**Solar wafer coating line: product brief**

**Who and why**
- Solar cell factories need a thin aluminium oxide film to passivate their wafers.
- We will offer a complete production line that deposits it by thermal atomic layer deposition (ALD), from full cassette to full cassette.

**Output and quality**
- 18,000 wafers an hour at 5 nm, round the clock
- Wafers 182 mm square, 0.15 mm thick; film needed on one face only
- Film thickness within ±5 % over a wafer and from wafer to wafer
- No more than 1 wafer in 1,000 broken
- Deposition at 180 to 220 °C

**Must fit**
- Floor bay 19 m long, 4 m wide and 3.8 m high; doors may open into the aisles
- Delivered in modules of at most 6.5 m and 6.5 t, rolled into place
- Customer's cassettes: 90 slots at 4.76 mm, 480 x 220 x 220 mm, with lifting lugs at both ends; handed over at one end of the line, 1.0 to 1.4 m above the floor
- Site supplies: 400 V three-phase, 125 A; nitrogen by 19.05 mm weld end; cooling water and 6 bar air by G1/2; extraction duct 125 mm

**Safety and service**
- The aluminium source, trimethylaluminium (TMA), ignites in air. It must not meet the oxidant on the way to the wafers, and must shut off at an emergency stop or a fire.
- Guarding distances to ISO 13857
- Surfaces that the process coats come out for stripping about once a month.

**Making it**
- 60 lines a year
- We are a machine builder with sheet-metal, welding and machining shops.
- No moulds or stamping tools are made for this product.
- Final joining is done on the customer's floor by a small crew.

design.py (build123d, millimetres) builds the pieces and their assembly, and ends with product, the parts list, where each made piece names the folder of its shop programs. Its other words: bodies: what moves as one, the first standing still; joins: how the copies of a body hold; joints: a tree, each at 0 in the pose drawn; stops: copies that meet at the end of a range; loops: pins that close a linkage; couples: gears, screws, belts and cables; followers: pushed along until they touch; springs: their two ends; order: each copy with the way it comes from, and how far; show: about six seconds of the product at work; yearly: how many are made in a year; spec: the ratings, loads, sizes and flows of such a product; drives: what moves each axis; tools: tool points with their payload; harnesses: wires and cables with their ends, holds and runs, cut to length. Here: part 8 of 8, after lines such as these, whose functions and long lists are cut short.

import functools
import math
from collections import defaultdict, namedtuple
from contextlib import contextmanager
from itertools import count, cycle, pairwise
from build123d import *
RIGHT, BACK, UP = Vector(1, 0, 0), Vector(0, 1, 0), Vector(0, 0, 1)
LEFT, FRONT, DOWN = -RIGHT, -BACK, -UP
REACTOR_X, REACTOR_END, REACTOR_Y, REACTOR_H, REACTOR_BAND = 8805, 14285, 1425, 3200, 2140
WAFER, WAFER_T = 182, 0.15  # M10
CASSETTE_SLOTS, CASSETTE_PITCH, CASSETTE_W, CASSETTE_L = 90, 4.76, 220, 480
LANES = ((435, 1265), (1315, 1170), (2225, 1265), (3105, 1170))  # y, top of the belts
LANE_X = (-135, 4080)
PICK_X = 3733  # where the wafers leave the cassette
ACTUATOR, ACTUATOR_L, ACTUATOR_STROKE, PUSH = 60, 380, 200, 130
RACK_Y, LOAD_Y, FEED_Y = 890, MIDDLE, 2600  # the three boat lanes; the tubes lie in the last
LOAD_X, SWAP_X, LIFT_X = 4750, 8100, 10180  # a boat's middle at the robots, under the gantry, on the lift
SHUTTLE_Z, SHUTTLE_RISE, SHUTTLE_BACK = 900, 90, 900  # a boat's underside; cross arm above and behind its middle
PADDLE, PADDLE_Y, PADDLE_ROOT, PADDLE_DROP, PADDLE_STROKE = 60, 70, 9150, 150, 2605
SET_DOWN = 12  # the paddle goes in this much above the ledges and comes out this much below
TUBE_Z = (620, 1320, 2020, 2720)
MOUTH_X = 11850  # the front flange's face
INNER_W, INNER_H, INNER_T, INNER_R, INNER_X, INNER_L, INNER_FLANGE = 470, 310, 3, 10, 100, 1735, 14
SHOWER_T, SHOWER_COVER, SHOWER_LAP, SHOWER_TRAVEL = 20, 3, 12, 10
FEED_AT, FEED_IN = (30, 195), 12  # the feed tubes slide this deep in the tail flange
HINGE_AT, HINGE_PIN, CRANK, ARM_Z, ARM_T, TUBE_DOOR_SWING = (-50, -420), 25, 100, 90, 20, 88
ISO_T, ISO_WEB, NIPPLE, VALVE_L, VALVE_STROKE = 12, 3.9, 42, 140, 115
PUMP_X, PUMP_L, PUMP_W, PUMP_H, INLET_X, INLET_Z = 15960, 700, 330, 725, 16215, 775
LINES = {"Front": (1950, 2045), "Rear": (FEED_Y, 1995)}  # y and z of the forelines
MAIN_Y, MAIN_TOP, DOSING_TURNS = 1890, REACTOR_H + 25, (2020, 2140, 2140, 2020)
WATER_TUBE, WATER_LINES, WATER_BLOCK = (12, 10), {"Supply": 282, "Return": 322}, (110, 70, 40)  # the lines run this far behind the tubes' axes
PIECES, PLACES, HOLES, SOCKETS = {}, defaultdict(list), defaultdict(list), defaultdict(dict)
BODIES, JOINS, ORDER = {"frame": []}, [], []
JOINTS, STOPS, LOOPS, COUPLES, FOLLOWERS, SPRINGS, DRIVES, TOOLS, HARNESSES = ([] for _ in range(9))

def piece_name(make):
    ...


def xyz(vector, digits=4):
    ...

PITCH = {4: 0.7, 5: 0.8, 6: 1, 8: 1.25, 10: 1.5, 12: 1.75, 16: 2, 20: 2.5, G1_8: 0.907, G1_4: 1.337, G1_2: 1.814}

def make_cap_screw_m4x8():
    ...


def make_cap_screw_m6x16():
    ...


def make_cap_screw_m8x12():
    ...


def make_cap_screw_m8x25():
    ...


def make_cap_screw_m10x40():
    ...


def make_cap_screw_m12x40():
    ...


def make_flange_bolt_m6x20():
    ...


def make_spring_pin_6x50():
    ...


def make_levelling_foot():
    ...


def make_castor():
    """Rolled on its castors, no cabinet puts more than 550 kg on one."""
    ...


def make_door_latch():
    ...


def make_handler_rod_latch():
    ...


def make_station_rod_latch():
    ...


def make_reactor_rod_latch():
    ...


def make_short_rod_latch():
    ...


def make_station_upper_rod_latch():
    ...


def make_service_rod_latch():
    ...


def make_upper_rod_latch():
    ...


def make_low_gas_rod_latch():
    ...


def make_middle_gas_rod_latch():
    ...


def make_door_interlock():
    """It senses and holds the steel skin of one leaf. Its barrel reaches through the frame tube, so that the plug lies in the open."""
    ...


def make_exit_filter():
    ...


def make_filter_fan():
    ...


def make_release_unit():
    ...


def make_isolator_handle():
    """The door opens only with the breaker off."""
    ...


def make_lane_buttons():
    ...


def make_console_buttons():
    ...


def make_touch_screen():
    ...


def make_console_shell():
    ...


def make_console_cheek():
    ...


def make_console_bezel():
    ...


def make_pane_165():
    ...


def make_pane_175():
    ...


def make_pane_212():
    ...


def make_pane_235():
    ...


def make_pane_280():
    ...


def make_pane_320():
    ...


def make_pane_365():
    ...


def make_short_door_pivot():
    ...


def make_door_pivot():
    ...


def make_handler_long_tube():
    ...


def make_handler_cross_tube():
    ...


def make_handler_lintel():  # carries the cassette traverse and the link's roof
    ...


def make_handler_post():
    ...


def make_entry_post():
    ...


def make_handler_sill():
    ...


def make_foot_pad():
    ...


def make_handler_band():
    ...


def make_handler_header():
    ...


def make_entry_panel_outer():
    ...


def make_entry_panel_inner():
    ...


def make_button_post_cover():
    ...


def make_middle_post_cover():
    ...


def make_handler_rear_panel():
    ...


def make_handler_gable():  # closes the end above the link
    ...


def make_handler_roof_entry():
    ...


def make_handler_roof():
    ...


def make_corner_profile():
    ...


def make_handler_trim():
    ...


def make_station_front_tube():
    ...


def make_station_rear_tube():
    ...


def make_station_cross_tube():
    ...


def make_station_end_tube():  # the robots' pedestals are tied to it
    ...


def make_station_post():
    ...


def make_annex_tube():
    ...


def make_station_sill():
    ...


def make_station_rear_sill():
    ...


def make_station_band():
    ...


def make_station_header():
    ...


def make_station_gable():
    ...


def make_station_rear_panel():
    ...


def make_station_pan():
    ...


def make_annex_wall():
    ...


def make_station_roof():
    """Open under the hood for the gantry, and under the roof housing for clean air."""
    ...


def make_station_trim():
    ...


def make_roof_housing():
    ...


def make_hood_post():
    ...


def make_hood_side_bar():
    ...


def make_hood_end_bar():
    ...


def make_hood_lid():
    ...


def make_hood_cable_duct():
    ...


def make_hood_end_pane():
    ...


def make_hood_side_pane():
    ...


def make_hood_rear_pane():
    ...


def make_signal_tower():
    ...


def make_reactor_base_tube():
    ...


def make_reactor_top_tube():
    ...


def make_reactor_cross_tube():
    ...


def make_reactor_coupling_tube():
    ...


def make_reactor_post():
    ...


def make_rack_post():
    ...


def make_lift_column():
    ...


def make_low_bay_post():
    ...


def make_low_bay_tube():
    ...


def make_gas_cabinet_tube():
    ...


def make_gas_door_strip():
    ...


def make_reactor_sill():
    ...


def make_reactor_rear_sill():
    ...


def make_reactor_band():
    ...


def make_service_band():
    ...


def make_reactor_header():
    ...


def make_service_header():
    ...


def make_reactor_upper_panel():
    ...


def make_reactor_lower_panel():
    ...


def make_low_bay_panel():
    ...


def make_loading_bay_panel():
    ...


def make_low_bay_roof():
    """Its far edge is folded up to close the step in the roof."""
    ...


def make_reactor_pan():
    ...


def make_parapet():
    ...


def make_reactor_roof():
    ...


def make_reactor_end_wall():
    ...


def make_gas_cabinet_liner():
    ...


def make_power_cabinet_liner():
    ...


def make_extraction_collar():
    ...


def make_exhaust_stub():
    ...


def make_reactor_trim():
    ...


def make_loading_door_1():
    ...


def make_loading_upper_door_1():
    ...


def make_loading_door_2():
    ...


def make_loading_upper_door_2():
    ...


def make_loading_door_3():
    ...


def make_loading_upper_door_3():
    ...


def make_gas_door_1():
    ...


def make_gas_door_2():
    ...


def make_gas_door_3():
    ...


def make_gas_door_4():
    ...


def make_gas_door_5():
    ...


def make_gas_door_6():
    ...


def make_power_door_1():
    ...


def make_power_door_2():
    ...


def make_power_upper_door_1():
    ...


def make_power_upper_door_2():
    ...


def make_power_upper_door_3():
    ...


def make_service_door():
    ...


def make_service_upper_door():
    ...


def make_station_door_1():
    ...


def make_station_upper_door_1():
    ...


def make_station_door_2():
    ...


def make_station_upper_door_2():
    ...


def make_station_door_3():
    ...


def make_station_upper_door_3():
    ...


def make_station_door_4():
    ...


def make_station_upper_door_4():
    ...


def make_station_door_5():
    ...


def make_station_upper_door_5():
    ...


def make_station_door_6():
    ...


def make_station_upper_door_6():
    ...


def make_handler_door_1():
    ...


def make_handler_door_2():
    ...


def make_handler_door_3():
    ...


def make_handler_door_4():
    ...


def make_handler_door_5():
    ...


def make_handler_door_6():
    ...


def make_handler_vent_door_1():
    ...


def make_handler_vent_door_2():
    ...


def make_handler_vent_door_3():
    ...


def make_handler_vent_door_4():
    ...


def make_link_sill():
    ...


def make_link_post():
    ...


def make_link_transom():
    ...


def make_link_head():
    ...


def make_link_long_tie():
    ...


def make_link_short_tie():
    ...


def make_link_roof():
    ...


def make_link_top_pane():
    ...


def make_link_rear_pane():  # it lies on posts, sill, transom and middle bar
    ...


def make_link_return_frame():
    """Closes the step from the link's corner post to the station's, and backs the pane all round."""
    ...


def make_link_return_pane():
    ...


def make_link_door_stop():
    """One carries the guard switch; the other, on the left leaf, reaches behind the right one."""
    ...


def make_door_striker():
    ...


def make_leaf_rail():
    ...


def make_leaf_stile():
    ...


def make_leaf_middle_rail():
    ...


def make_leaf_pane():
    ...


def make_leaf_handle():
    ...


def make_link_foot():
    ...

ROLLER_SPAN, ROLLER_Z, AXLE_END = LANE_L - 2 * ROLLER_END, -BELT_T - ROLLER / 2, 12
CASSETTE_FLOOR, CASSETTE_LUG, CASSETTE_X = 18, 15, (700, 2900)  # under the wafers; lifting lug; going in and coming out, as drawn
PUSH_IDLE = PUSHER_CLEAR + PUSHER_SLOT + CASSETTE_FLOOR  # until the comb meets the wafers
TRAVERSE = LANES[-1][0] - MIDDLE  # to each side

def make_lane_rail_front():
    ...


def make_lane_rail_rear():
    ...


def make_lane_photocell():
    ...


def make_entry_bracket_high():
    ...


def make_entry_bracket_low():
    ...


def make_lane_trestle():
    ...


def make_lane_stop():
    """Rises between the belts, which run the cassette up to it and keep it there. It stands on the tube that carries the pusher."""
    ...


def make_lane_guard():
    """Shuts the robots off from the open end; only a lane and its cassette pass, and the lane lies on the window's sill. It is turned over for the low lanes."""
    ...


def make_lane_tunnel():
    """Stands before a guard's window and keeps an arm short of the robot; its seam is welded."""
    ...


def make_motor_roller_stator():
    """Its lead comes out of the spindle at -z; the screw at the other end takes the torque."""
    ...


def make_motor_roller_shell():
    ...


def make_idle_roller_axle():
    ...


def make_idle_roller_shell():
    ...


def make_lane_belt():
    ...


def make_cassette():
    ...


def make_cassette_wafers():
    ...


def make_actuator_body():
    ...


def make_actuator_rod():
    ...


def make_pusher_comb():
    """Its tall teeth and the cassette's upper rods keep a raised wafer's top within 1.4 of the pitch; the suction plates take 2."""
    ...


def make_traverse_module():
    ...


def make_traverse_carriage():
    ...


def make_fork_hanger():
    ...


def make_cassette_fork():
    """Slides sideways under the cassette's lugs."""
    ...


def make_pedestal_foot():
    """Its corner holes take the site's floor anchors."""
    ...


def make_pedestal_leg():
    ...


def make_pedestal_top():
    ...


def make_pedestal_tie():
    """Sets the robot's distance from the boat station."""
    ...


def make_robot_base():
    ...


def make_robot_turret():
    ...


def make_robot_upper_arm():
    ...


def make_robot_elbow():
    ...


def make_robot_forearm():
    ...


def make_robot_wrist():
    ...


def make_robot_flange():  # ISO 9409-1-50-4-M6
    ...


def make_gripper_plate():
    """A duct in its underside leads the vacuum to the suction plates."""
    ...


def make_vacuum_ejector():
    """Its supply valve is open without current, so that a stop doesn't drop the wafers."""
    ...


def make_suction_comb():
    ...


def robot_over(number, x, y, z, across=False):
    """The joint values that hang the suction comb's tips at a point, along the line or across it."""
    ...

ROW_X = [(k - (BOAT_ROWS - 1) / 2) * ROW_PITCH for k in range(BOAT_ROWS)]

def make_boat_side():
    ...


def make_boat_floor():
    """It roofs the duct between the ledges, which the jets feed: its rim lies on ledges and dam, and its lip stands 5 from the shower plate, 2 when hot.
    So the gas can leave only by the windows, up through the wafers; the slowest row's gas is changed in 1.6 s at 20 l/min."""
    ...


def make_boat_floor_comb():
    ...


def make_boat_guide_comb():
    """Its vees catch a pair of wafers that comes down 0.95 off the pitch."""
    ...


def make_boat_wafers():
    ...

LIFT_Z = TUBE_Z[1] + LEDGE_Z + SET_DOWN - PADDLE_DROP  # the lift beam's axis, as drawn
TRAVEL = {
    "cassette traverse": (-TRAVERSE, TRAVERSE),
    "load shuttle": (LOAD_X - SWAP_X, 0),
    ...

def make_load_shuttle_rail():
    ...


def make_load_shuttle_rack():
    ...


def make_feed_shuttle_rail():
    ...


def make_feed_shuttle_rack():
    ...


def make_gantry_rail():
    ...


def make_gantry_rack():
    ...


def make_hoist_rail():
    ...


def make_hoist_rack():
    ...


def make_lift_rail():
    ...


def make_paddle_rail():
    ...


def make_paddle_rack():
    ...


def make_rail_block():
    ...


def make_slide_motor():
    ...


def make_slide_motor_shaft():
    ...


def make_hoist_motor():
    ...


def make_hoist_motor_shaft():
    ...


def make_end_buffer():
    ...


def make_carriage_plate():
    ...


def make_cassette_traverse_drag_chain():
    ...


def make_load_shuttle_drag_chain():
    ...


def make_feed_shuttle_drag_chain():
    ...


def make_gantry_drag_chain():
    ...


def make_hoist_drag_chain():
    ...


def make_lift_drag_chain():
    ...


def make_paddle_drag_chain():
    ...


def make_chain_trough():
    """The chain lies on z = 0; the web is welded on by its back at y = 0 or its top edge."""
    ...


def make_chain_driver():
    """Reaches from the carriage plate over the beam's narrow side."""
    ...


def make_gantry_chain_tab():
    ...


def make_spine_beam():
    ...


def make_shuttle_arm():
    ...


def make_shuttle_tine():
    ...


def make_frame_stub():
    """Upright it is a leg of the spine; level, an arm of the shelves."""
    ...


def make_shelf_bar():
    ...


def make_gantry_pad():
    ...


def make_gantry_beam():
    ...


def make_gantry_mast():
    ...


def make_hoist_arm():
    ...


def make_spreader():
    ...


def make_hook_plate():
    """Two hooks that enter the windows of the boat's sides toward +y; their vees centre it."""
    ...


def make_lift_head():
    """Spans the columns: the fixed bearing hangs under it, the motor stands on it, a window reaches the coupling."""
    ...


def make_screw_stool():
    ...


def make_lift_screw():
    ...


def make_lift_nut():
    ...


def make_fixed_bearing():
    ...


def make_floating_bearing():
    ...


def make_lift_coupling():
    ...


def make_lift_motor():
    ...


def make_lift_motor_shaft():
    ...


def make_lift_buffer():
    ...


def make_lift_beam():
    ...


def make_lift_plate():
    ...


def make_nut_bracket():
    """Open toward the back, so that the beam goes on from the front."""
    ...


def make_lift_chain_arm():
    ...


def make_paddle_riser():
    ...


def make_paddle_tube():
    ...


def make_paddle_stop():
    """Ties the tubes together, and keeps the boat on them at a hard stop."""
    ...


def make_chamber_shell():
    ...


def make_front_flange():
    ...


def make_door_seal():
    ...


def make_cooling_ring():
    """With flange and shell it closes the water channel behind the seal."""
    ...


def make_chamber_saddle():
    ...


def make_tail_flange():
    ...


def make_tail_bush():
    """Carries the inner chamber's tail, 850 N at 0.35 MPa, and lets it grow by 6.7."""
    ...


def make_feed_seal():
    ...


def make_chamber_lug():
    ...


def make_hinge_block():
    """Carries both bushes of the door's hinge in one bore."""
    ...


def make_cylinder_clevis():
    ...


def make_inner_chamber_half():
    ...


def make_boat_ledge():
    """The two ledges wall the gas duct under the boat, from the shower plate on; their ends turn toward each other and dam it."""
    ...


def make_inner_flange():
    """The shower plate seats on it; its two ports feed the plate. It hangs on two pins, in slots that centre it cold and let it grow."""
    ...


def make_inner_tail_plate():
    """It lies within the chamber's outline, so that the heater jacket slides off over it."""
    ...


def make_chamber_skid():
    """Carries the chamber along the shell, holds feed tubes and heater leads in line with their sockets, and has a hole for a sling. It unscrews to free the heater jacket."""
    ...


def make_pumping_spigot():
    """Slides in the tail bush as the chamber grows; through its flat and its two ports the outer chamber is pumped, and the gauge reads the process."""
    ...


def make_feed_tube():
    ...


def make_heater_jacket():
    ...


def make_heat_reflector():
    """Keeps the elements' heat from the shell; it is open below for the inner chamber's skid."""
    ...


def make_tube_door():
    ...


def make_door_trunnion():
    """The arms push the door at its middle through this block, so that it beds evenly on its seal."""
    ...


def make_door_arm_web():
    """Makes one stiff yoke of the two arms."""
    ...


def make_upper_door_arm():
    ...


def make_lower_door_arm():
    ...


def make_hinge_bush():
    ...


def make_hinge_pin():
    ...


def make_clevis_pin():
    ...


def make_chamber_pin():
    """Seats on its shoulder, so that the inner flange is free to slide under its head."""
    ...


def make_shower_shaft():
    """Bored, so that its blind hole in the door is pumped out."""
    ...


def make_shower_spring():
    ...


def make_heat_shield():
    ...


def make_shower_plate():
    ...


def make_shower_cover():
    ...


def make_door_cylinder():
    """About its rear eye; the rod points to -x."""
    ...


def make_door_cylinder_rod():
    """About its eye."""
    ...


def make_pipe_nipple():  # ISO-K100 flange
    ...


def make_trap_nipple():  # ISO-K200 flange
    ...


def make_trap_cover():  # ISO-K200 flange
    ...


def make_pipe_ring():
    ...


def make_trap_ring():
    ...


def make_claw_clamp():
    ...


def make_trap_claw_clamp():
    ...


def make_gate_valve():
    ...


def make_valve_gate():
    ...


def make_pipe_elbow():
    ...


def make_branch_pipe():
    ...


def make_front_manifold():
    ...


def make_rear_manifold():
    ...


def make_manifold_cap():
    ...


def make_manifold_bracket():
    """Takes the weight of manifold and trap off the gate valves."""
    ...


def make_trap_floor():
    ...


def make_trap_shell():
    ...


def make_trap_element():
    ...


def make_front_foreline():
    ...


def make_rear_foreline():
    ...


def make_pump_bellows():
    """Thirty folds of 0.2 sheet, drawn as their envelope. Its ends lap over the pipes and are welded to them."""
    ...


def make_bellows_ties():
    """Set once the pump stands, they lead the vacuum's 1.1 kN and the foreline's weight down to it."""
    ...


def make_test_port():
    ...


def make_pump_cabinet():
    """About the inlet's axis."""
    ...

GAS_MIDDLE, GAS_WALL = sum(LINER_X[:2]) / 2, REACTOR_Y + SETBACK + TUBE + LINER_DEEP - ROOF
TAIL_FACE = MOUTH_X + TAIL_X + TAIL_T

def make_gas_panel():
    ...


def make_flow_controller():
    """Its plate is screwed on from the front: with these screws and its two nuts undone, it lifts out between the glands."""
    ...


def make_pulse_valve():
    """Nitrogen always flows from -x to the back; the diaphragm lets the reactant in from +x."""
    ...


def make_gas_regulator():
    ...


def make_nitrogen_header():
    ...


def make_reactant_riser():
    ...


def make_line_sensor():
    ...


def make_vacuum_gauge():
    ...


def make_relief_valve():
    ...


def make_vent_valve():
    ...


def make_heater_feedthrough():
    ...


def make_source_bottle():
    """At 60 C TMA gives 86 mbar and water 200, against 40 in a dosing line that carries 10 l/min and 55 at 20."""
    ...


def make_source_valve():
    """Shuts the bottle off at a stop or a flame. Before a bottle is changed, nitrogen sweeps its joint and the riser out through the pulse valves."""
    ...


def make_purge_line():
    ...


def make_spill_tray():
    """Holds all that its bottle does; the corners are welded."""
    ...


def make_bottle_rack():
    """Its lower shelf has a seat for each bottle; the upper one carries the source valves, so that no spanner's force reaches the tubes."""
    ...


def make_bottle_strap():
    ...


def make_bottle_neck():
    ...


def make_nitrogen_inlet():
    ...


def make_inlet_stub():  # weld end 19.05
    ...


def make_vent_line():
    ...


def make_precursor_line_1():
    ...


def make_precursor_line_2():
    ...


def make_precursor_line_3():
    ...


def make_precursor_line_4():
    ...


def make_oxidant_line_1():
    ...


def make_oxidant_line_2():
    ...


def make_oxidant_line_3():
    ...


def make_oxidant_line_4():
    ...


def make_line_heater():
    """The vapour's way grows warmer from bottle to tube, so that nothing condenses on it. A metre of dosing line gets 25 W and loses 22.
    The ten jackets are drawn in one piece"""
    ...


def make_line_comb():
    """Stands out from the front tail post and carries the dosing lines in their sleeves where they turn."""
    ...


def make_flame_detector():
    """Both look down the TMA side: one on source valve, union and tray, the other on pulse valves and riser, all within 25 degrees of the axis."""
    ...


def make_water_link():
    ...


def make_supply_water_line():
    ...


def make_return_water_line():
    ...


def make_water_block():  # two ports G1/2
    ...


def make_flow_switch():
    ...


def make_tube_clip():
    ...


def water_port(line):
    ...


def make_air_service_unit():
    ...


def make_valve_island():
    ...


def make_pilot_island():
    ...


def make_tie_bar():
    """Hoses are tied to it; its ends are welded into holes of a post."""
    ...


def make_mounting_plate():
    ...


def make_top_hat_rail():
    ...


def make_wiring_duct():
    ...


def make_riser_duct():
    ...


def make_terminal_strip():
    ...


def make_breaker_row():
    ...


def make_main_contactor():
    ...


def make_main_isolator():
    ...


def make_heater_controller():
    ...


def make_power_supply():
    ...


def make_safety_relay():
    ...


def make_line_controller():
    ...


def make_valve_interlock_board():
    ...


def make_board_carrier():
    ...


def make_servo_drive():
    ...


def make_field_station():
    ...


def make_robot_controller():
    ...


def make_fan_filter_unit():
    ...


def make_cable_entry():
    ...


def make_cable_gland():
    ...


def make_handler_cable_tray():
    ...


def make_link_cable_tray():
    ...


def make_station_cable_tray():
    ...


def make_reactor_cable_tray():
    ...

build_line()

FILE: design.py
for name, holes in HOLES.items():
    for hole in holes:
        if hole.tapped == "for a made piece" or hole.tapped and "bought" in PIECES[name]:
            end = xyz(Vector(hole.at) + Vector(hole.along) * hole.depth)
            PIECES[name].setdefault("threads", []).append({"male": False, "d": hole.size, "pitch": PITCH[hole.size], "from": hole.at, "to": end})


def copies(make):
    return [place * make() for place in PLACES[piece_name(make)]]


if __name__ == "__main__":
    assembly = Compound(children=[
        *copies(make_cap_screw_m4x8),  # Cap screw m4x8
        *copies(make_cap_screw_m6x16),  # Cap screw m6x16
        *copies(make_cap_screw_m8x12),  # Cap screw m8x12
        *copies(make_cap_screw_m8x25),  # Cap screw m8x25
        *copies(make_cap_screw_m10x40),  # Cap screw m10x40
        *copies(make_cap_screw_m12x40),  # Cap screw m12x40
        *copies(make_flange_bolt_m6x20),  # Flange bolt m6x20
        *copies(make_spring_pin_6x50),  # Spring pin 6x50
        *copies(make_levelling_foot),  # Levelling foot
        *copies(make_castor),  # Castor
        *copies(make_door_latch),  # Door latch
        *copies(make_handler_rod_latch),  # Handler rod latch
        *copies(make_station_rod_latch),  # Station rod latch
        *copies(make_reactor_rod_latch),  # Reactor rod latch
        *copies(make_short_rod_latch),  # Short rod latch
        *copies(make_station_upper_rod_latch),  # Station upper rod latch
        *copies(make_service_rod_latch),  # Service rod latch
        *copies(make_upper_rod_latch),  # Upper rod latch
        *copies(make_low_gas_rod_latch),  # Low gas rod latch
        *copies(make_middle_gas_rod_latch),  # Middle gas rod latch
        *copies(make_door_interlock),  # Door interlock
        *copies(make_exit_filter),  # Exit filter
        *copies(make_filter_fan),  # Filter fan
        *copies(make_release_unit),  # Release unit
        *copies(make_isolator_handle),  # Isolator handle
        *copies(make_lane_buttons),  # Lane buttons
        *copies(make_console_buttons),  # Console buttons
        *copies(make_touch_screen),  # Touch screen
        *copies(make_console_shell),  # Console shell
        *copies(make_console_cheek),  # Console cheek
        *copies(make_console_bezel),  # Console bezel
        *copies(make_pane_165),  # Pane 165
        *copies(make_pane_175),  # Pane 175
        *copies(make_pane_212),  # Pane 212
        *copies(make_pane_235),  # Pane 235
        *copies(make_pane_280),  # Pane 280
        *copies(make_pane_320),  # Pane 320
        *copies(make_pane_365),  # Pane 365
        *copies(make_short_door_pivot),  # Short door pivot
        *copies(make_door_pivot),  # Door pivot
        *copies(make_handler_long_tube),  # Handler long tube
        *copies(make_handler_cross_tube),  # Handler cross tube
        *copies(make_handler_lintel),  # Handler lintel
        *copies(make_handler_post),  # Handler post
        *copies(make_entry_post),  # Entry post
        *copies(make_handler_sill),  # Handler sill
        *copies(make_foot_pad),  # Foot pad
        *copies(make_handler_band),  # Handler band
        *copies(make_handler_header),  # Handler header
        *copies(make_entry_panel_outer),  # Entry panel outer
        *copies(make_entry_panel_inner),  # Entry panel inner
        *copies(make_button_post_cover),  # Button post cover
        *copies(make_middle_post_cover),  # Middle post cover
        *copies(make_handler_rear_panel),  # Handler rear panel
        *copies(make_handler_gable),  # Handler gable
        *copies(make_handler_roof_entry),  # Handler roof entry
        *copies(make_handler_roof),  # Handler roof
        *copies(make_corner_profile),  # Corner profile
        *copies(make_handler_trim),  # Handler trim
        *copies(make_station_front_tube),  # Station front tube
        *copies(make_station_rear_tube),  # Station rear tube
        *copies(make_station_cross_tube),  # Station cross tube
        *copies(make_station_end_tube),  # Station end tube
        *copies(make_station_post),  # Station post
        *copies(make_annex_tube),  # Annex tube
        *copies(make_station_sill),  # Station sill
        *copies(make_station_rear_sill),  # Station rear sill
        *copies(make_station_band),  # Station band
        *copies(make_station_header),  # Station header
        *copies(make_station_gable),  # Station gable
        *copies(make_station_rear_panel),  # Station rear panel
        *copies(make_station_pan),  # Station pan
        *copies(make_annex_wall),  # Annex wall
        *copies(make_station_roof),  # Station roof
        *copies(make_station_trim),  # Station trim
        *copies(make_roof_housing),  # Roof housing
        *copies(make_hood_post),  # Hood post
        *copies(make_hood_side_bar),  # Hood side bar
        *copies(make_hood_end_bar),  # Hood end bar
        *copies(make_hood_lid),  # Hood lid
        *copies(make_hood_cable_duct),  # Hood cable duct
        *copies(make_hood_end_pane),  # Hood end pane
        *copies(make_hood_side_pane),  # Hood side pane
        *copies(make_hood_rear_pane),  # Hood rear pane
        *copies(make_signal_tower),  # Signal tower
        *copies(make_reactor_base_tube),  # Reactor base tube
        *copies(make_reactor_top_tube),  # Reactor top tube
        *copies(make_reactor_cross_tube),  # Reactor cross tube
        *copies(make_reactor_coupling_tube),  # Reactor coupling tube
        *copies(make_reactor_post),  # Reactor post
        *copies(make_rack_post),  # Rack post
        *copies(make_lift_column),  # Lift column
        *copies(make_low_bay_post),  # Low bay post
        *copies(make_low_bay_tube),  # Low bay tube
        *copies(make_gas_cabinet_tube),  # Gas cabinet tube
        *copies(make_gas_door_strip),  # Gas door strip
        *copies(make_reactor_sill),  # Reactor sill
        *copies(make_reactor_rear_sill),  # Reactor rear sill
        *copies(make_reactor_band),  # Reactor band
        *copies(make_service_band),  # Service band
        *copies(make_reactor_header),  # Reactor header
        *copies(make_service_header),  # Service header
        *copies(make_reactor_upper_panel),  # Reactor upper panel
        *copies(make_reactor_lower_panel),  # Reactor lower panel
        *copies(make_low_bay_panel),  # Low bay panel
        *copies(make_loading_bay_panel),  # Loading bay panel
        *copies(make_low_bay_roof),  # Low bay roof
        *copies(make_reactor_pan),  # Reactor pan
        *copies(make_parapet),  # Parapet
        *copies(make_reactor_roof),  # Reactor roof
        *copies(make_reactor_end_wall),  # Reactor end wall
        *copies(make_gas_cabinet_liner),  # Gas cabinet liner
        *copies(make_power_cabinet_liner),  # Power cabinet liner
        *copies(make_extraction_collar),  # Extraction collar
        *copies(make_exhaust_stub),  # Exhaust stub
        *copies(make_reactor_trim),  # Reactor trim
        *copies(make_loading_door_1),  # Loading door 1
        *copies(make_loading_upper_door_1),  # Loading upper door 1
        *copies(make_loading_door_2),  # Loading door 2
        *copies(make_loading_upper_door_2),  # Loading upper door 2
        *copies(make_loading_door_3),  # Loading door 3
        *copies(make_loading_upper_door_3),  # Loading upper door 3
        *copies(make_gas_door_1),  # Gas door 1
        *copies(make_gas_door_2),  # Gas door 2
        *copies(make_gas_door_3),  # Gas door 3
        *copies(make_gas_door_4),  # Gas door 4
        *copies(make_gas_door_5),  # Gas door 5
        *copies(make_gas_door_6),  # Gas door 6
        *copies(make_power_door_1),  # Power door 1
        *copies(make_power_door_2),  # Power door 2
        *copies(make_power_upper_door_1),  # Power upper door 1
        *copies(make_power_upper_door_2),  # Power upper door 2
        *copies(make_power_upper_door_3),  # Power upper door 3
        *copies(make_service_door),  # Service door
        *copies(make_service_upper_door),  # Service upper door
        *copies(make_station_door_1),  # Station door 1
        *copies(make_station_upper_door_1),  # Station upper door 1
        *copies(make_station_door_2),  # Station door 2
        *copies(make_station_upper_door_2),  # Station upper door 2
        *copies(make_station_door_3),  # Station door 3
        *copies(make_station_upper_door_3),  # Station upper door 3
        *copies(make_station_door_4),  # Station door 4
        *copies(make_station_upper_door_4),  # Station upper door 4
        *copies(make_station_door_5),  # Station door 5
        *copies(make_station_upper_door_5),  # Station upper door 5
        *copies(make_station_door_6),  # Station door 6
        *copies(make_station_upper_door_6),  # Station upper door 6
        *copies(make_handler_door_1),  # Handler door 1
        *copies(make_handler_door_2),  # Handler door 2
        *copies(make_handler_door_3),  # Handler door 3
        *copies(make_handler_door_4),  # Handler door 4
        *copies(make_handler_door_5),  # Handler door 5
        *copies(make_handler_door_6),  # Handler door 6
        *copies(make_handler_vent_door_1),  # Handler vent door 1
        *copies(make_handler_vent_door_2),  # Handler vent door 2
        *copies(make_handler_vent_door_3),  # Handler vent door 3
        *copies(make_handler_vent_door_4),  # Handler vent door 4
        *copies(make_link_sill),  # Link sill
        *copies(make_link_post),  # Link post
        *copies(make_link_transom),  # Link transom
        *copies(make_link_head),  # Link head
        *copies(make_link_long_tie),  # Link long tie
        *copies(make_link_short_tie),  # Link short tie
        *copies(make_link_roof),  # Link roof
        *copies(make_link_top_pane),  # Link top pane
        *copies(make_link_rear_pane),  # Link rear pane
        *copies(make_link_return_frame),  # Link return frame
        *copies(make_link_return_pane),  # Link return pane
        *copies(make_link_door_stop),  # Link door stop
        *copies(make_door_striker),  # Door striker
        *copies(make_leaf_rail),  # Leaf rail
        *copies(make_leaf_stile),  # Leaf stile
        *copies(make_leaf_middle_rail),  # Leaf middle rail
        *copies(make_leaf_pane),  # Leaf pane
        *copies(make_leaf_handle),  # Leaf handle
        *copies(make_link_foot),  # Link foot
        *copies(make_lane_rail_front),  # Lane rail front
        *copies(make_lane_rail_rear),  # Lane rail rear
        *copies(make_lane_photocell),
        *copies(make_entry_bracket_high),  # Entry bracket high
        *copies(make_entry_bracket_low),  # Entry bracket low
        *copies(make_lane_trestle),  # Lane trestle
        *copies(make_lane_stop),  # Lane stop
        *copies(make_lane_guard),  # Lane guard
        *copies(make_lane_tunnel),  # Lane tunnel
        *copies(make_motor_roller_stator),  # Motor roller stator
        *copies(make_motor_roller_shell),  # Motor roller shell
        *copies(make_idle_roller_axle),  # Idle roller axle
        *copies(make_idle_roller_shell),  # Idle roller shell
        *copies(make_lane_belt),  # Lane belt
        *copies(make_cassette),  # Cassette
        *copies(make_cassette_wafers),  # Cassette wafers
        *copies(make_actuator_body),  # Actuator body
        *copies(make_actuator_rod),  # Actuator rod
        *copies(make_pusher_comb),  # Pusher comb
        *copies(make_traverse_module),  # Traverse module
        *copies(make_traverse_carriage),  # Traverse carriage
        *copies(make_fork_hanger),  # Fork hanger
        *copies(make_cassette_fork),  # Cassette fork
        *copies(make_pedestal_foot),  # Pedestal foot
        *copies(make_pedestal_leg),  # Pedestal leg
        *copies(make_pedestal_top),  # Pedestal top
        *copies(make_pedestal_tie),  # Pedestal tie
        *copies(make_robot_base),  # Robot base
        *copies(make_robot_turret),  # Robot turret
        *copies(make_robot_upper_arm),  # Robot upper arm
        *copies(make_robot_elbow),  # Robot elbow
        *copies(make_robot_forearm),  # Robot forearm
        *copies(make_robot_wrist),  # Robot wrist
        *copies(make_robot_flange),  # Robot flange
        *copies(make_gripper_plate),  # Gripper plate
        *copies(make_vacuum_ejector),  # Vacuum ejector
        *copies(make_suction_comb),  # Suction comb
        *copies(make_boat_side),  # Boat side
        *copies(make_boat_floor),  # Boat floor
        *copies(make_boat_floor_comb),  # Boat floor comb
        *copies(make_boat_guide_comb),  # Boat guide comb
        *copies(make_boat_wafers),  # Boat wafers
        *copies(make_load_shuttle_rail),  # Load shuttle rail
        *copies(make_load_shuttle_rack),  # Load shuttle rack
        *copies(make_feed_shuttle_rail),  # Feed shuttle rail
        *copies(make_feed_shuttle_rack),  # Feed shuttle rack
        *copies(make_gantry_rail),  # Gantry rail
        *copies(make_gantry_rack),  # Gantry rack
        *copies(make_hoist_rail),  # Hoist rail
        *copies(make_hoist_rack),  # Hoist rack
        *copies(make_lift_rail),  # Lift rail
        *copies(make_paddle_rail),  # Paddle rail
        *copies(make_paddle_rack),  # Paddle rack
        *copies(make_rail_block),  # Rail block
        *copies(make_slide_motor),  # Slide motor
        *copies(make_slide_motor_shaft),  # Slide motor shaft
        *copies(make_hoist_motor),  # Hoist motor
        *copies(make_hoist_motor_shaft),  # Hoist motor shaft
        *copies(make_end_buffer),  # End buffer
        *copies(make_carriage_plate),  # Carriage plate
        *copies(make_cassette_traverse_drag_chain),  # Cassette traverse drag chain
        *copies(make_load_shuttle_drag_chain),  # Load shuttle drag chain
        *copies(make_feed_shuttle_drag_chain),  # Feed shuttle drag chain
        *copies(make_gantry_drag_chain),  # Gantry drag chain
        *copies(make_hoist_drag_chain),  # Hoist drag chain
        *copies(make_lift_drag_chain),  # Lift drag chain
        *copies(make_paddle_drag_chain),  # Paddle drag chain
        *copies(make_chain_trough),  # Chain trough
        *copies(make_chain_driver),  # Chain driver
        *copies(make_gantry_chain_tab),  # Gantry chain tab
        *copies(make_spine_beam),  # Spine beam
        *copies(make_shuttle_arm),  # Shuttle arm
        *copies(make_shuttle_tine),  # Shuttle tine
        *copies(make_frame_stub),  # Frame stub
        *copies(make_shelf_bar),  # Shelf bar
        *copies(make_gantry_pad),  # Gantry pad
        *copies(make_gantry_beam),  # Gantry beam
        *copies(make_gantry_mast),  # Gantry mast
        *copies(make_hoist_arm),  # Hoist arm
        *copies(make_spreader),  # Spreader
        *copies(make_hook_plate),  # Hook plate
        *copies(make_lift_head),  # Lift head
        *copies(make_screw_stool),  # Screw stool
        *copies(make_lift_screw),  # Lift screw
        *copies(make_lift_nut),  # Lift nut
        *copies(make_fixed_bearing),  # Fixed bearing
        *copies(make_floating_bearing),  # Floating bearing
        *copies(make_lift_coupling),  # Lift coupling
        *copies(make_lift_motor),  # Lift motor
        *copies(make_lift_motor_shaft),  # Lift motor shaft
        *copies(make_lift_buffer),  # Lift buffer
        *copies(make_lift_beam),  # Lift beam
        *copies(make_lift_plate),  # Lift plate
        *copies(make_nut_bracket),  # Nut bracket
        *copies(make_lift_chain_arm),  # Lift chain arm
        *copies(make_paddle_riser),  # Paddle riser
        *copies(make_paddle_tube),  # Paddle tube
        *copies(make_paddle_stop),  # Paddle stop
        *copies(make_chamber_shell),  # Chamber shell
        *copies(make_front_flange),  # Front flange
        *copies(make_door_seal),  # Door seal
        *copies(make_cooling_ring),  # Cooling ring
        *copies(make_chamber_saddle),  # Chamber saddle
        *copies(make_tail_flange),  # Tail flange
        *copies(make_chamber_lug),  # Chamber lug
        *copies(make_hinge_block),  # Hinge block
        *copies(make_cylinder_clevis),  # Cylinder clevis
        *copies(make_inner_chamber_half),  # Inner chamber half
        *copies(make_boat_ledge),  # Boat ledge
        *copies(make_inner_flange),  # Inner flange
        *copies(make_inner_tail_plate),  # Inner tail plate
        *copies(make_chamber_skid),  # Chamber skid
        *copies(make_chamber_pin),  # Chamber pin
        *copies(make_tail_bush),  # Tail bush
        *copies(make_feed_seal),  # Feed seal
        *copies(make_pumping_spigot),  # Pumping spigot
        *copies(make_feed_tube),  # Feed tube
        *copies(make_heater_jacket),  # Heater jacket
        *copies(make_heat_reflector),  # Heat reflector
        *copies(make_tube_door),  # Tube door
        *copies(make_door_trunnion),  # Door trunnion
        *copies(make_door_arm_web),  # Door arm web
        *copies(make_upper_door_arm),  # Upper door arm
        *copies(make_lower_door_arm),  # Lower door arm
        *copies(make_hinge_bush),  # Hinge bush
        *copies(make_hinge_pin),  # Hinge pin
        *copies(make_clevis_pin),  # Clevis pin
        *copies(make_shower_shaft),  # Shower shaft
        *copies(make_shower_spring),  # Shower spring
        *copies(make_heat_shield),  # Heat shield
        *copies(make_shower_plate),  # Shower plate
        *copies(make_shower_cover),  # Shower cover
        *copies(make_door_cylinder),  # Door cylinder
        *copies(make_door_cylinder_rod),  # Door cylinder rod
        *copies(make_pipe_nipple),  # Pipe nipple
        *copies(make_trap_nipple),  # Trap nipple
        *copies(make_trap_cover),  # Trap cover
        *copies(make_pipe_ring),  # Pipe ring
        *copies(make_trap_ring),  # Trap ring
        *copies(make_claw_clamp),  # Claw clamp
        *copies(make_trap_claw_clamp),  # Trap claw clamp
        *copies(make_gate_valve),  # Gate valve
        *copies(make_valve_gate),  # Valve gate
        *copies(make_pipe_elbow),  # Pipe elbow
        *copies(make_branch_pipe),  # Branch pipe
        *copies(make_front_manifold),  # Front manifold
        *copies(make_rear_manifold),  # Rear manifold
        *copies(make_manifold_cap),  # Manifold cap
        *copies(make_manifold_bracket),  # Manifold bracket
        *copies(make_trap_floor),  # Trap floor
        *copies(make_trap_shell),  # Trap shell
        *copies(make_trap_element),  # Trap element
        *copies(make_front_foreline),  # Front foreline
        *copies(make_rear_foreline),  # Rear foreline
        *copies(make_pump_bellows),  # Pump bellows
        *copies(make_bellows_ties),  # Bellows ties
        *copies(make_test_port),  # Test port
        *copies(make_pump_cabinet),  # Pump cabinet
        *copies(make_gas_panel),  # Gas panel
        *copies(make_flow_controller),  # Flow controller
        *copies(make_pulse_valve),  # Pulse valve
        *copies(make_gas_regulator),  # Gas regulator
        *copies(make_nitrogen_header),  # Nitrogen header
        *copies(make_reactant_riser),  # Reactant riser
        *copies(make_line_sensor),  # Line sensor
        *copies(make_vacuum_gauge),  # Vacuum gauge
        *copies(make_relief_valve),  # Relief valve
        *copies(make_vent_valve),  # Vent valve
        *copies(make_heater_feedthrough),  # Heater feedthrough
        *copies(make_source_bottle),  # Source bottle
        *copies(make_source_valve),  # Source valve
        *copies(make_purge_line),  # Purge line
        *copies(make_spill_tray),  # Spill tray
        *copies(make_bottle_neck),  # Bottle neck
        *copies(make_line_heater),  # Line heater
        *copies(make_bottle_rack),  # Bottle rack
        *copies(make_bottle_strap),  # Bottle strap
        *copies(make_nitrogen_inlet),  # Nitrogen inlet
        *copies(make_inlet_stub),  # Inlet stub
        *copies(make_vent_line),  # Vent line
        *copies(make_precursor_line_1),  # Precursor line 1
        *copies(make_precursor_line_2),  # Precursor line 2
        *copies(make_precursor_line_3),  # Precursor line 3
        *copies(make_precursor_line_4),  # Precursor line 4
        *copies(make_oxidant_line_1),  # Oxidant line 1
        *copies(make_oxidant_line_2),  # Oxidant line 2
        *copies(make_oxidant_line_3),  # Oxidant line 3
        *copies(make_oxidant_line_4),  # Oxidant line 4
        *copies(make_line_comb),  # Line comb
        *copies(make_flame_detector),  # Flame detector
        *copies(make_water_link),  # Water link
        *copies(make_supply_water_line),  # Supply water line
        *copies(make_return_water_line),  # Return water line
        *copies(make_water_block),  # Water block
        *copies(make_flow_switch),  # Flow switch
        *copies(make_tube_clip),  # Tube clip
        *copies(make_air_service_unit),  # Air service unit
        *copies(make_valve_island),  # Valve island
        *copies(make_pilot_island),  # Pilot island
        *copies(make_tie_bar),  # Tie bar
        *copies(make_mounting_plate),  # Mounting plate
        *copies(make_top_hat_rail),  # Top hat rail
        *copies(make_wiring_duct),  # Wiring duct
        *copies(make_riser_duct),  # Riser duct
        *copies(make_terminal_strip),  # Terminal strip
        *copies(make_breaker_row),  # Breaker row
        *copies(make_main_contactor),  # Main contactor
        *copies(make_main_isolator),  # Main isolator
        *copies(make_heater_controller),  # Heater controller
        *copies(make_power_supply),  # Power supply
        *copies(make_safety_relay),  # Safety relay
        *copies(make_line_controller),  # Line controller
        *copies(make_valve_interlock_board),  # Valve interlock board
        *copies(make_board_carrier),  # Board carrier
        *copies(make_servo_drive),  # Servo drive
        *copies(make_field_station),  # Field station
        *copies(make_robot_controller),  # Robot controller
        *copies(make_fan_filter_unit),  # Fan filter unit
        *copies(make_cable_entry),  # Cable entry
        *copies(make_cable_gland),  # Cable gland
        *copies(make_handler_cable_tray),  # Handler cable tray
        *copies(make_link_cable_tray),  # Link cable tray
        *copies(make_station_cable_tray),  # Station cable tray
        *copies(make_reactor_cable_tray),  # Reactor cable tray
    ])


OVER_LANES, OVER_BOAT = 670, 200  # the suction plates' tips above a boat's underside


def robots_at_lanes():
    """The suction plates stand between the wafers' planes, just over the cassettes."""
    first, second = (robot_over(number, PICK_X + CASSETTE_PITCH / 2, y, top + CASSETTE_W + 10) for number, (y, top) in enumerate(LANES[::2], 1))
    return first | second


def robots_at_boat(clear):
    first, second = (robot_over(number, LOAD_X + ROW_X[row], LOAD_Y, SHUTTLE_Z + clear, across=True) for number, row in enumerate((2, 5), 1))
    return first | second


def lanes_run(out):
    """The incoming cassettes run up to their stops."""
    runs = {f"lane {number}": PICK_X - CASSETTE_X[0] if number % 2 else -out for number in range(1, len(LANES) + 1)}
    return runs | {f"{lane} roller": round(math.degrees(run / -ROLLER_Z)) for lane, run in runs.items()}


def wafers_up(lift):
    return {joint_name: value for number in (1, 3) for joint_name, value in ((f"pusher {number}", PUSH_IDLE + lift), (f"lane {number} wafers", lift))}


def every(*names):
    return [f"{name}-{number}" for name in names for number in range(1, len(PLACES[name]) + 1)]


product = {
    "name": "Solar cell ALD production line",
    "yearly": 60,
    "pieces": PIECES,
    "bodies": BODIES,
    "joins": JOINS,
    "joints": sorted(JOINTS, key=lambda entry: entry["on"] != "frame"),
    "stops": STOPS,
    "loops": LOOPS,
    "couples": COUPLES,
    "followers": FOLLOWERS,
    "springs": SPRINGS,
    "drives": DRIVES,
    "tools": TOOLS,
    # Supplies and loads. Site 400 V, 125 A, 5 x 70 mm2, to the main isolator, which is worked and locked from outside. The contactor feeds only the heaters' busbar; pumps, robots, drives and field stations
    # stand on the other, so that their safe inputs stay alive. An open guard takes the torque off the drives: the servo drive's by the safety relay's wires, those of
    # field stations and robots by the safety fieldbus. A stop button also drops the contactor and shuts source and pulse valves; the pumps run on.
    #   source                     drive or input             load                                                   cable (harness)
    #   400 V, 4 x C20             heater controllers         4 heater jackets, three zones of 4 kW, 17.4 A          5 x 6 (Tubes)
    #                              and their cut-outs         12 control and 12 limit thermocouples                  type K, six pairs (Tubes, Tube thermocouples)
    #   400 V, 2 x C16             the pumps' own starters    2 pumps of 3.5 kW, 6 A                                 5 x 2.5 and 4 x 0.25 (Tubes)
    #   400 V, 2 x C16             robot controllers          2 robots of 3 kW with brakes                           5 x 2.5 (Line feed), robot cables
    #   400 V, C16                 servo drive                lift 3 kW with brake, paddle 0.4 kW                    servo 4 x 1.5 and 4 x 0.75 (Loading bay)
    #   400 V, C16 (Line feed)     station's field station    both shuttles, gantry, hoist with brake, 0.4 kW each   servo 4 x 0.75 (Station)
    #     its 24 V, 20 A           its ports                  fan filter unit 48 W, screen 45 W                      4 x 0.75 (Station)
    #                                                         buttons, 8 interlocks, release unit, signal tower      4 x 0.25 (Station)
    #   400 V, C16 (Line feed)     handler's field station    traverse 0.4 kW; 4 pushers and fork, 0.1 kW, brakes    servo 4 x 0.75 and 4 x 0.5 (Handler)
    #     its 24 V, 20 A           its ports                  4 motor rollers of 40 W                                4 x 0.75 (Handler)
    #                                                         3 fans, 7 interlocks, 2 button sets      4 x 0.25 (Handler)
    #   24 V, 40 A, from the       line controller            screen 45 W, buttons, 4 fans of 12 W                   4 x 0.75 and 4 x 0.25 (Power door 1, 2)
    #     isolator's 6 A tap                                  8 flow controllers, 2 line sensors, 2 flame detectors,
    #                                                         interlock, 2 source valves                             4 x 0.25 (Gas cabinet)
    #                              their own thermostats      2 bottle jackets of 60 W                               2 x 0.75 (Gas cabinet)
    #                              line controller            4 gauges, 4 vent valves, 4 gates' switches, valve
    #                                                         island, water and air switch, 5 interlocks             4 x 0.25 (Tubes)
    #                                                         4 tube doors' switches, 6 interlocks, release unit     4 x 0.25 (Loading bay)
    #     by the safety relay      valve interlock board      8 pilots of the pulse valves, 2 W each                 9 x 0.25 (Gas cabinet)
    #   24 V, 40 A, second supply  its fuses and thermostats  line heater: risers, valves, dosing lines, 820 W       2 x 10 (Line heater)
    #   air, 6 bar                 valve island               4 door cylinders, 4 gate valves                        hose 8 and 6 (Door air, Valve air)
    #                              pilot island               8 pulse valves                                         hose 4 (pulse air)
    #                              the ejectors' own valves   2 suction combs; worked by the robots' tool signals    hose 8 (Robot air), 4 x 0.25 (ejector valves)
    "harnesses": HARNESSES,
    "order": ORDER,

    "show": [
        {"move": lanes_run(1800) | robots_at_lanes() | {"lift": TUBE_Z[2] - TUBE_Z[1]}, "seconds": 1},
        {"move": wafers_up(PUSH - PUSH_IDLE) | {"tube 3 door": TUBE_DOOR_SWING, "gantry": TRAVEL["gantry"][1]}, "seconds": 0.9},
        {"move": wafers_up(0) | {"paddle": PADDLE_STROKE, "hoist": -200, "cassette fork": ACTUATOR_STROKE / 2}, "seconds": 1.2},
        {"move": robots_at_boat(OVER_LANES) | {"lift": TUBE_Z[2] - TUBE_Z[1] - SET_DOWN}, "seconds": 0.7},
        {"move": robots_at_boat(OVER_BOAT) | {"paddle": 0, "boat": PADDLE_STROKE, "cassette traverse": -TRAVERSE, "cassette fork": 0}, "seconds": 1.2},
        {"move": robots_at_boat(OVER_LANES) | {"tube 3 door": 0, "cassette traverse": 0}, "seconds": 0.8},
        {"move": {"tube 3 valve": VALVE_STROKE, "load shuttle": TRAVEL["load shuttle"][0], "feed shuttle": LIFT_X - SWAP_X, "gantry": 0}, "seconds": 1.2}],
    "spec": {
        "size": [PUMP_X + PUMP_L + 65 - LANE_X[0], None, REACTOR_H + 168],
        "grams": 11_600_000,
        "volts": 400, "watts": 75_000, "wafer": WAFER, "mbar": 0.4, "bake_c": 250, "range_c": [170, 250],
        "meets": ["trimethylaluminium", "water vapour", "nitrogen"],
        "vacuum": every("Chamber shell", "Tube door", "Tail flange", "Trap shell"),
        "wetted": every("Inner chamber half", "Shower plate", "Feed tube", "Reactant riser"),
        "hot": dict.fromkeys(every("Heater jacket"), 350),
        "mates": [["Pipe nipple-1", "ISO-K100 flange"], ["Trap nipple-1", "ISO-K200 flange"], ["Trap cover-1", "ISO-K200 flange"],
                  ["Inlet stub-1", "weld end 19.05", [GAS_MIDDLE, MAIN_Y, MAIN_TOP], xyz(UP)],
                  *(["Water block-1", "G1/2", water_port(line), xyz(DOWN)] for line in WATER_LINES)],
        "flows": [
            {"of": "water", "bar": 4, "in": xyz(UP * 5 + water_port("Supply")), "out": xyz(UP * 5 + water_port("Return")), "bore": 8},
            {"of": "nitrogen", "bar": 2, "in": [GAS_MIDDLE, MAIN_Y, MAIN_TOP - 5], "out": [MOUTH_X + INNER_X - SHOWER_T + 5, FEED_Y + FEED_AT[0], TUBE_Z[0] + FEED_AT[1]], "bore": 3},
            {"of": "nitrogen", "bar": 1, "in": [TAIL_FACE + 10, FEED_Y, TUBE_Z[0]], "out": [INLET_X, LINES["Front"][0], INLET_Z - 10],
             "open": {"tube 1 valve": VALVE_STROKE}, "shut": {"tube 1 valve": 0}, "bore": 60}],
        "loads": [{"on": "Paddle tube-1", "newtons": 300, "way": xyz(DOWN), "at": [LIFT_X, FEED_Y - PADDLE_Y, LIFT_Z + PADDLE_DROP]},  # half a full boat
                  {"in": "Supply water line-1", "bar": 6}, {"in": "Nitrogen inlet-1", "bar": 7}],
    },
}
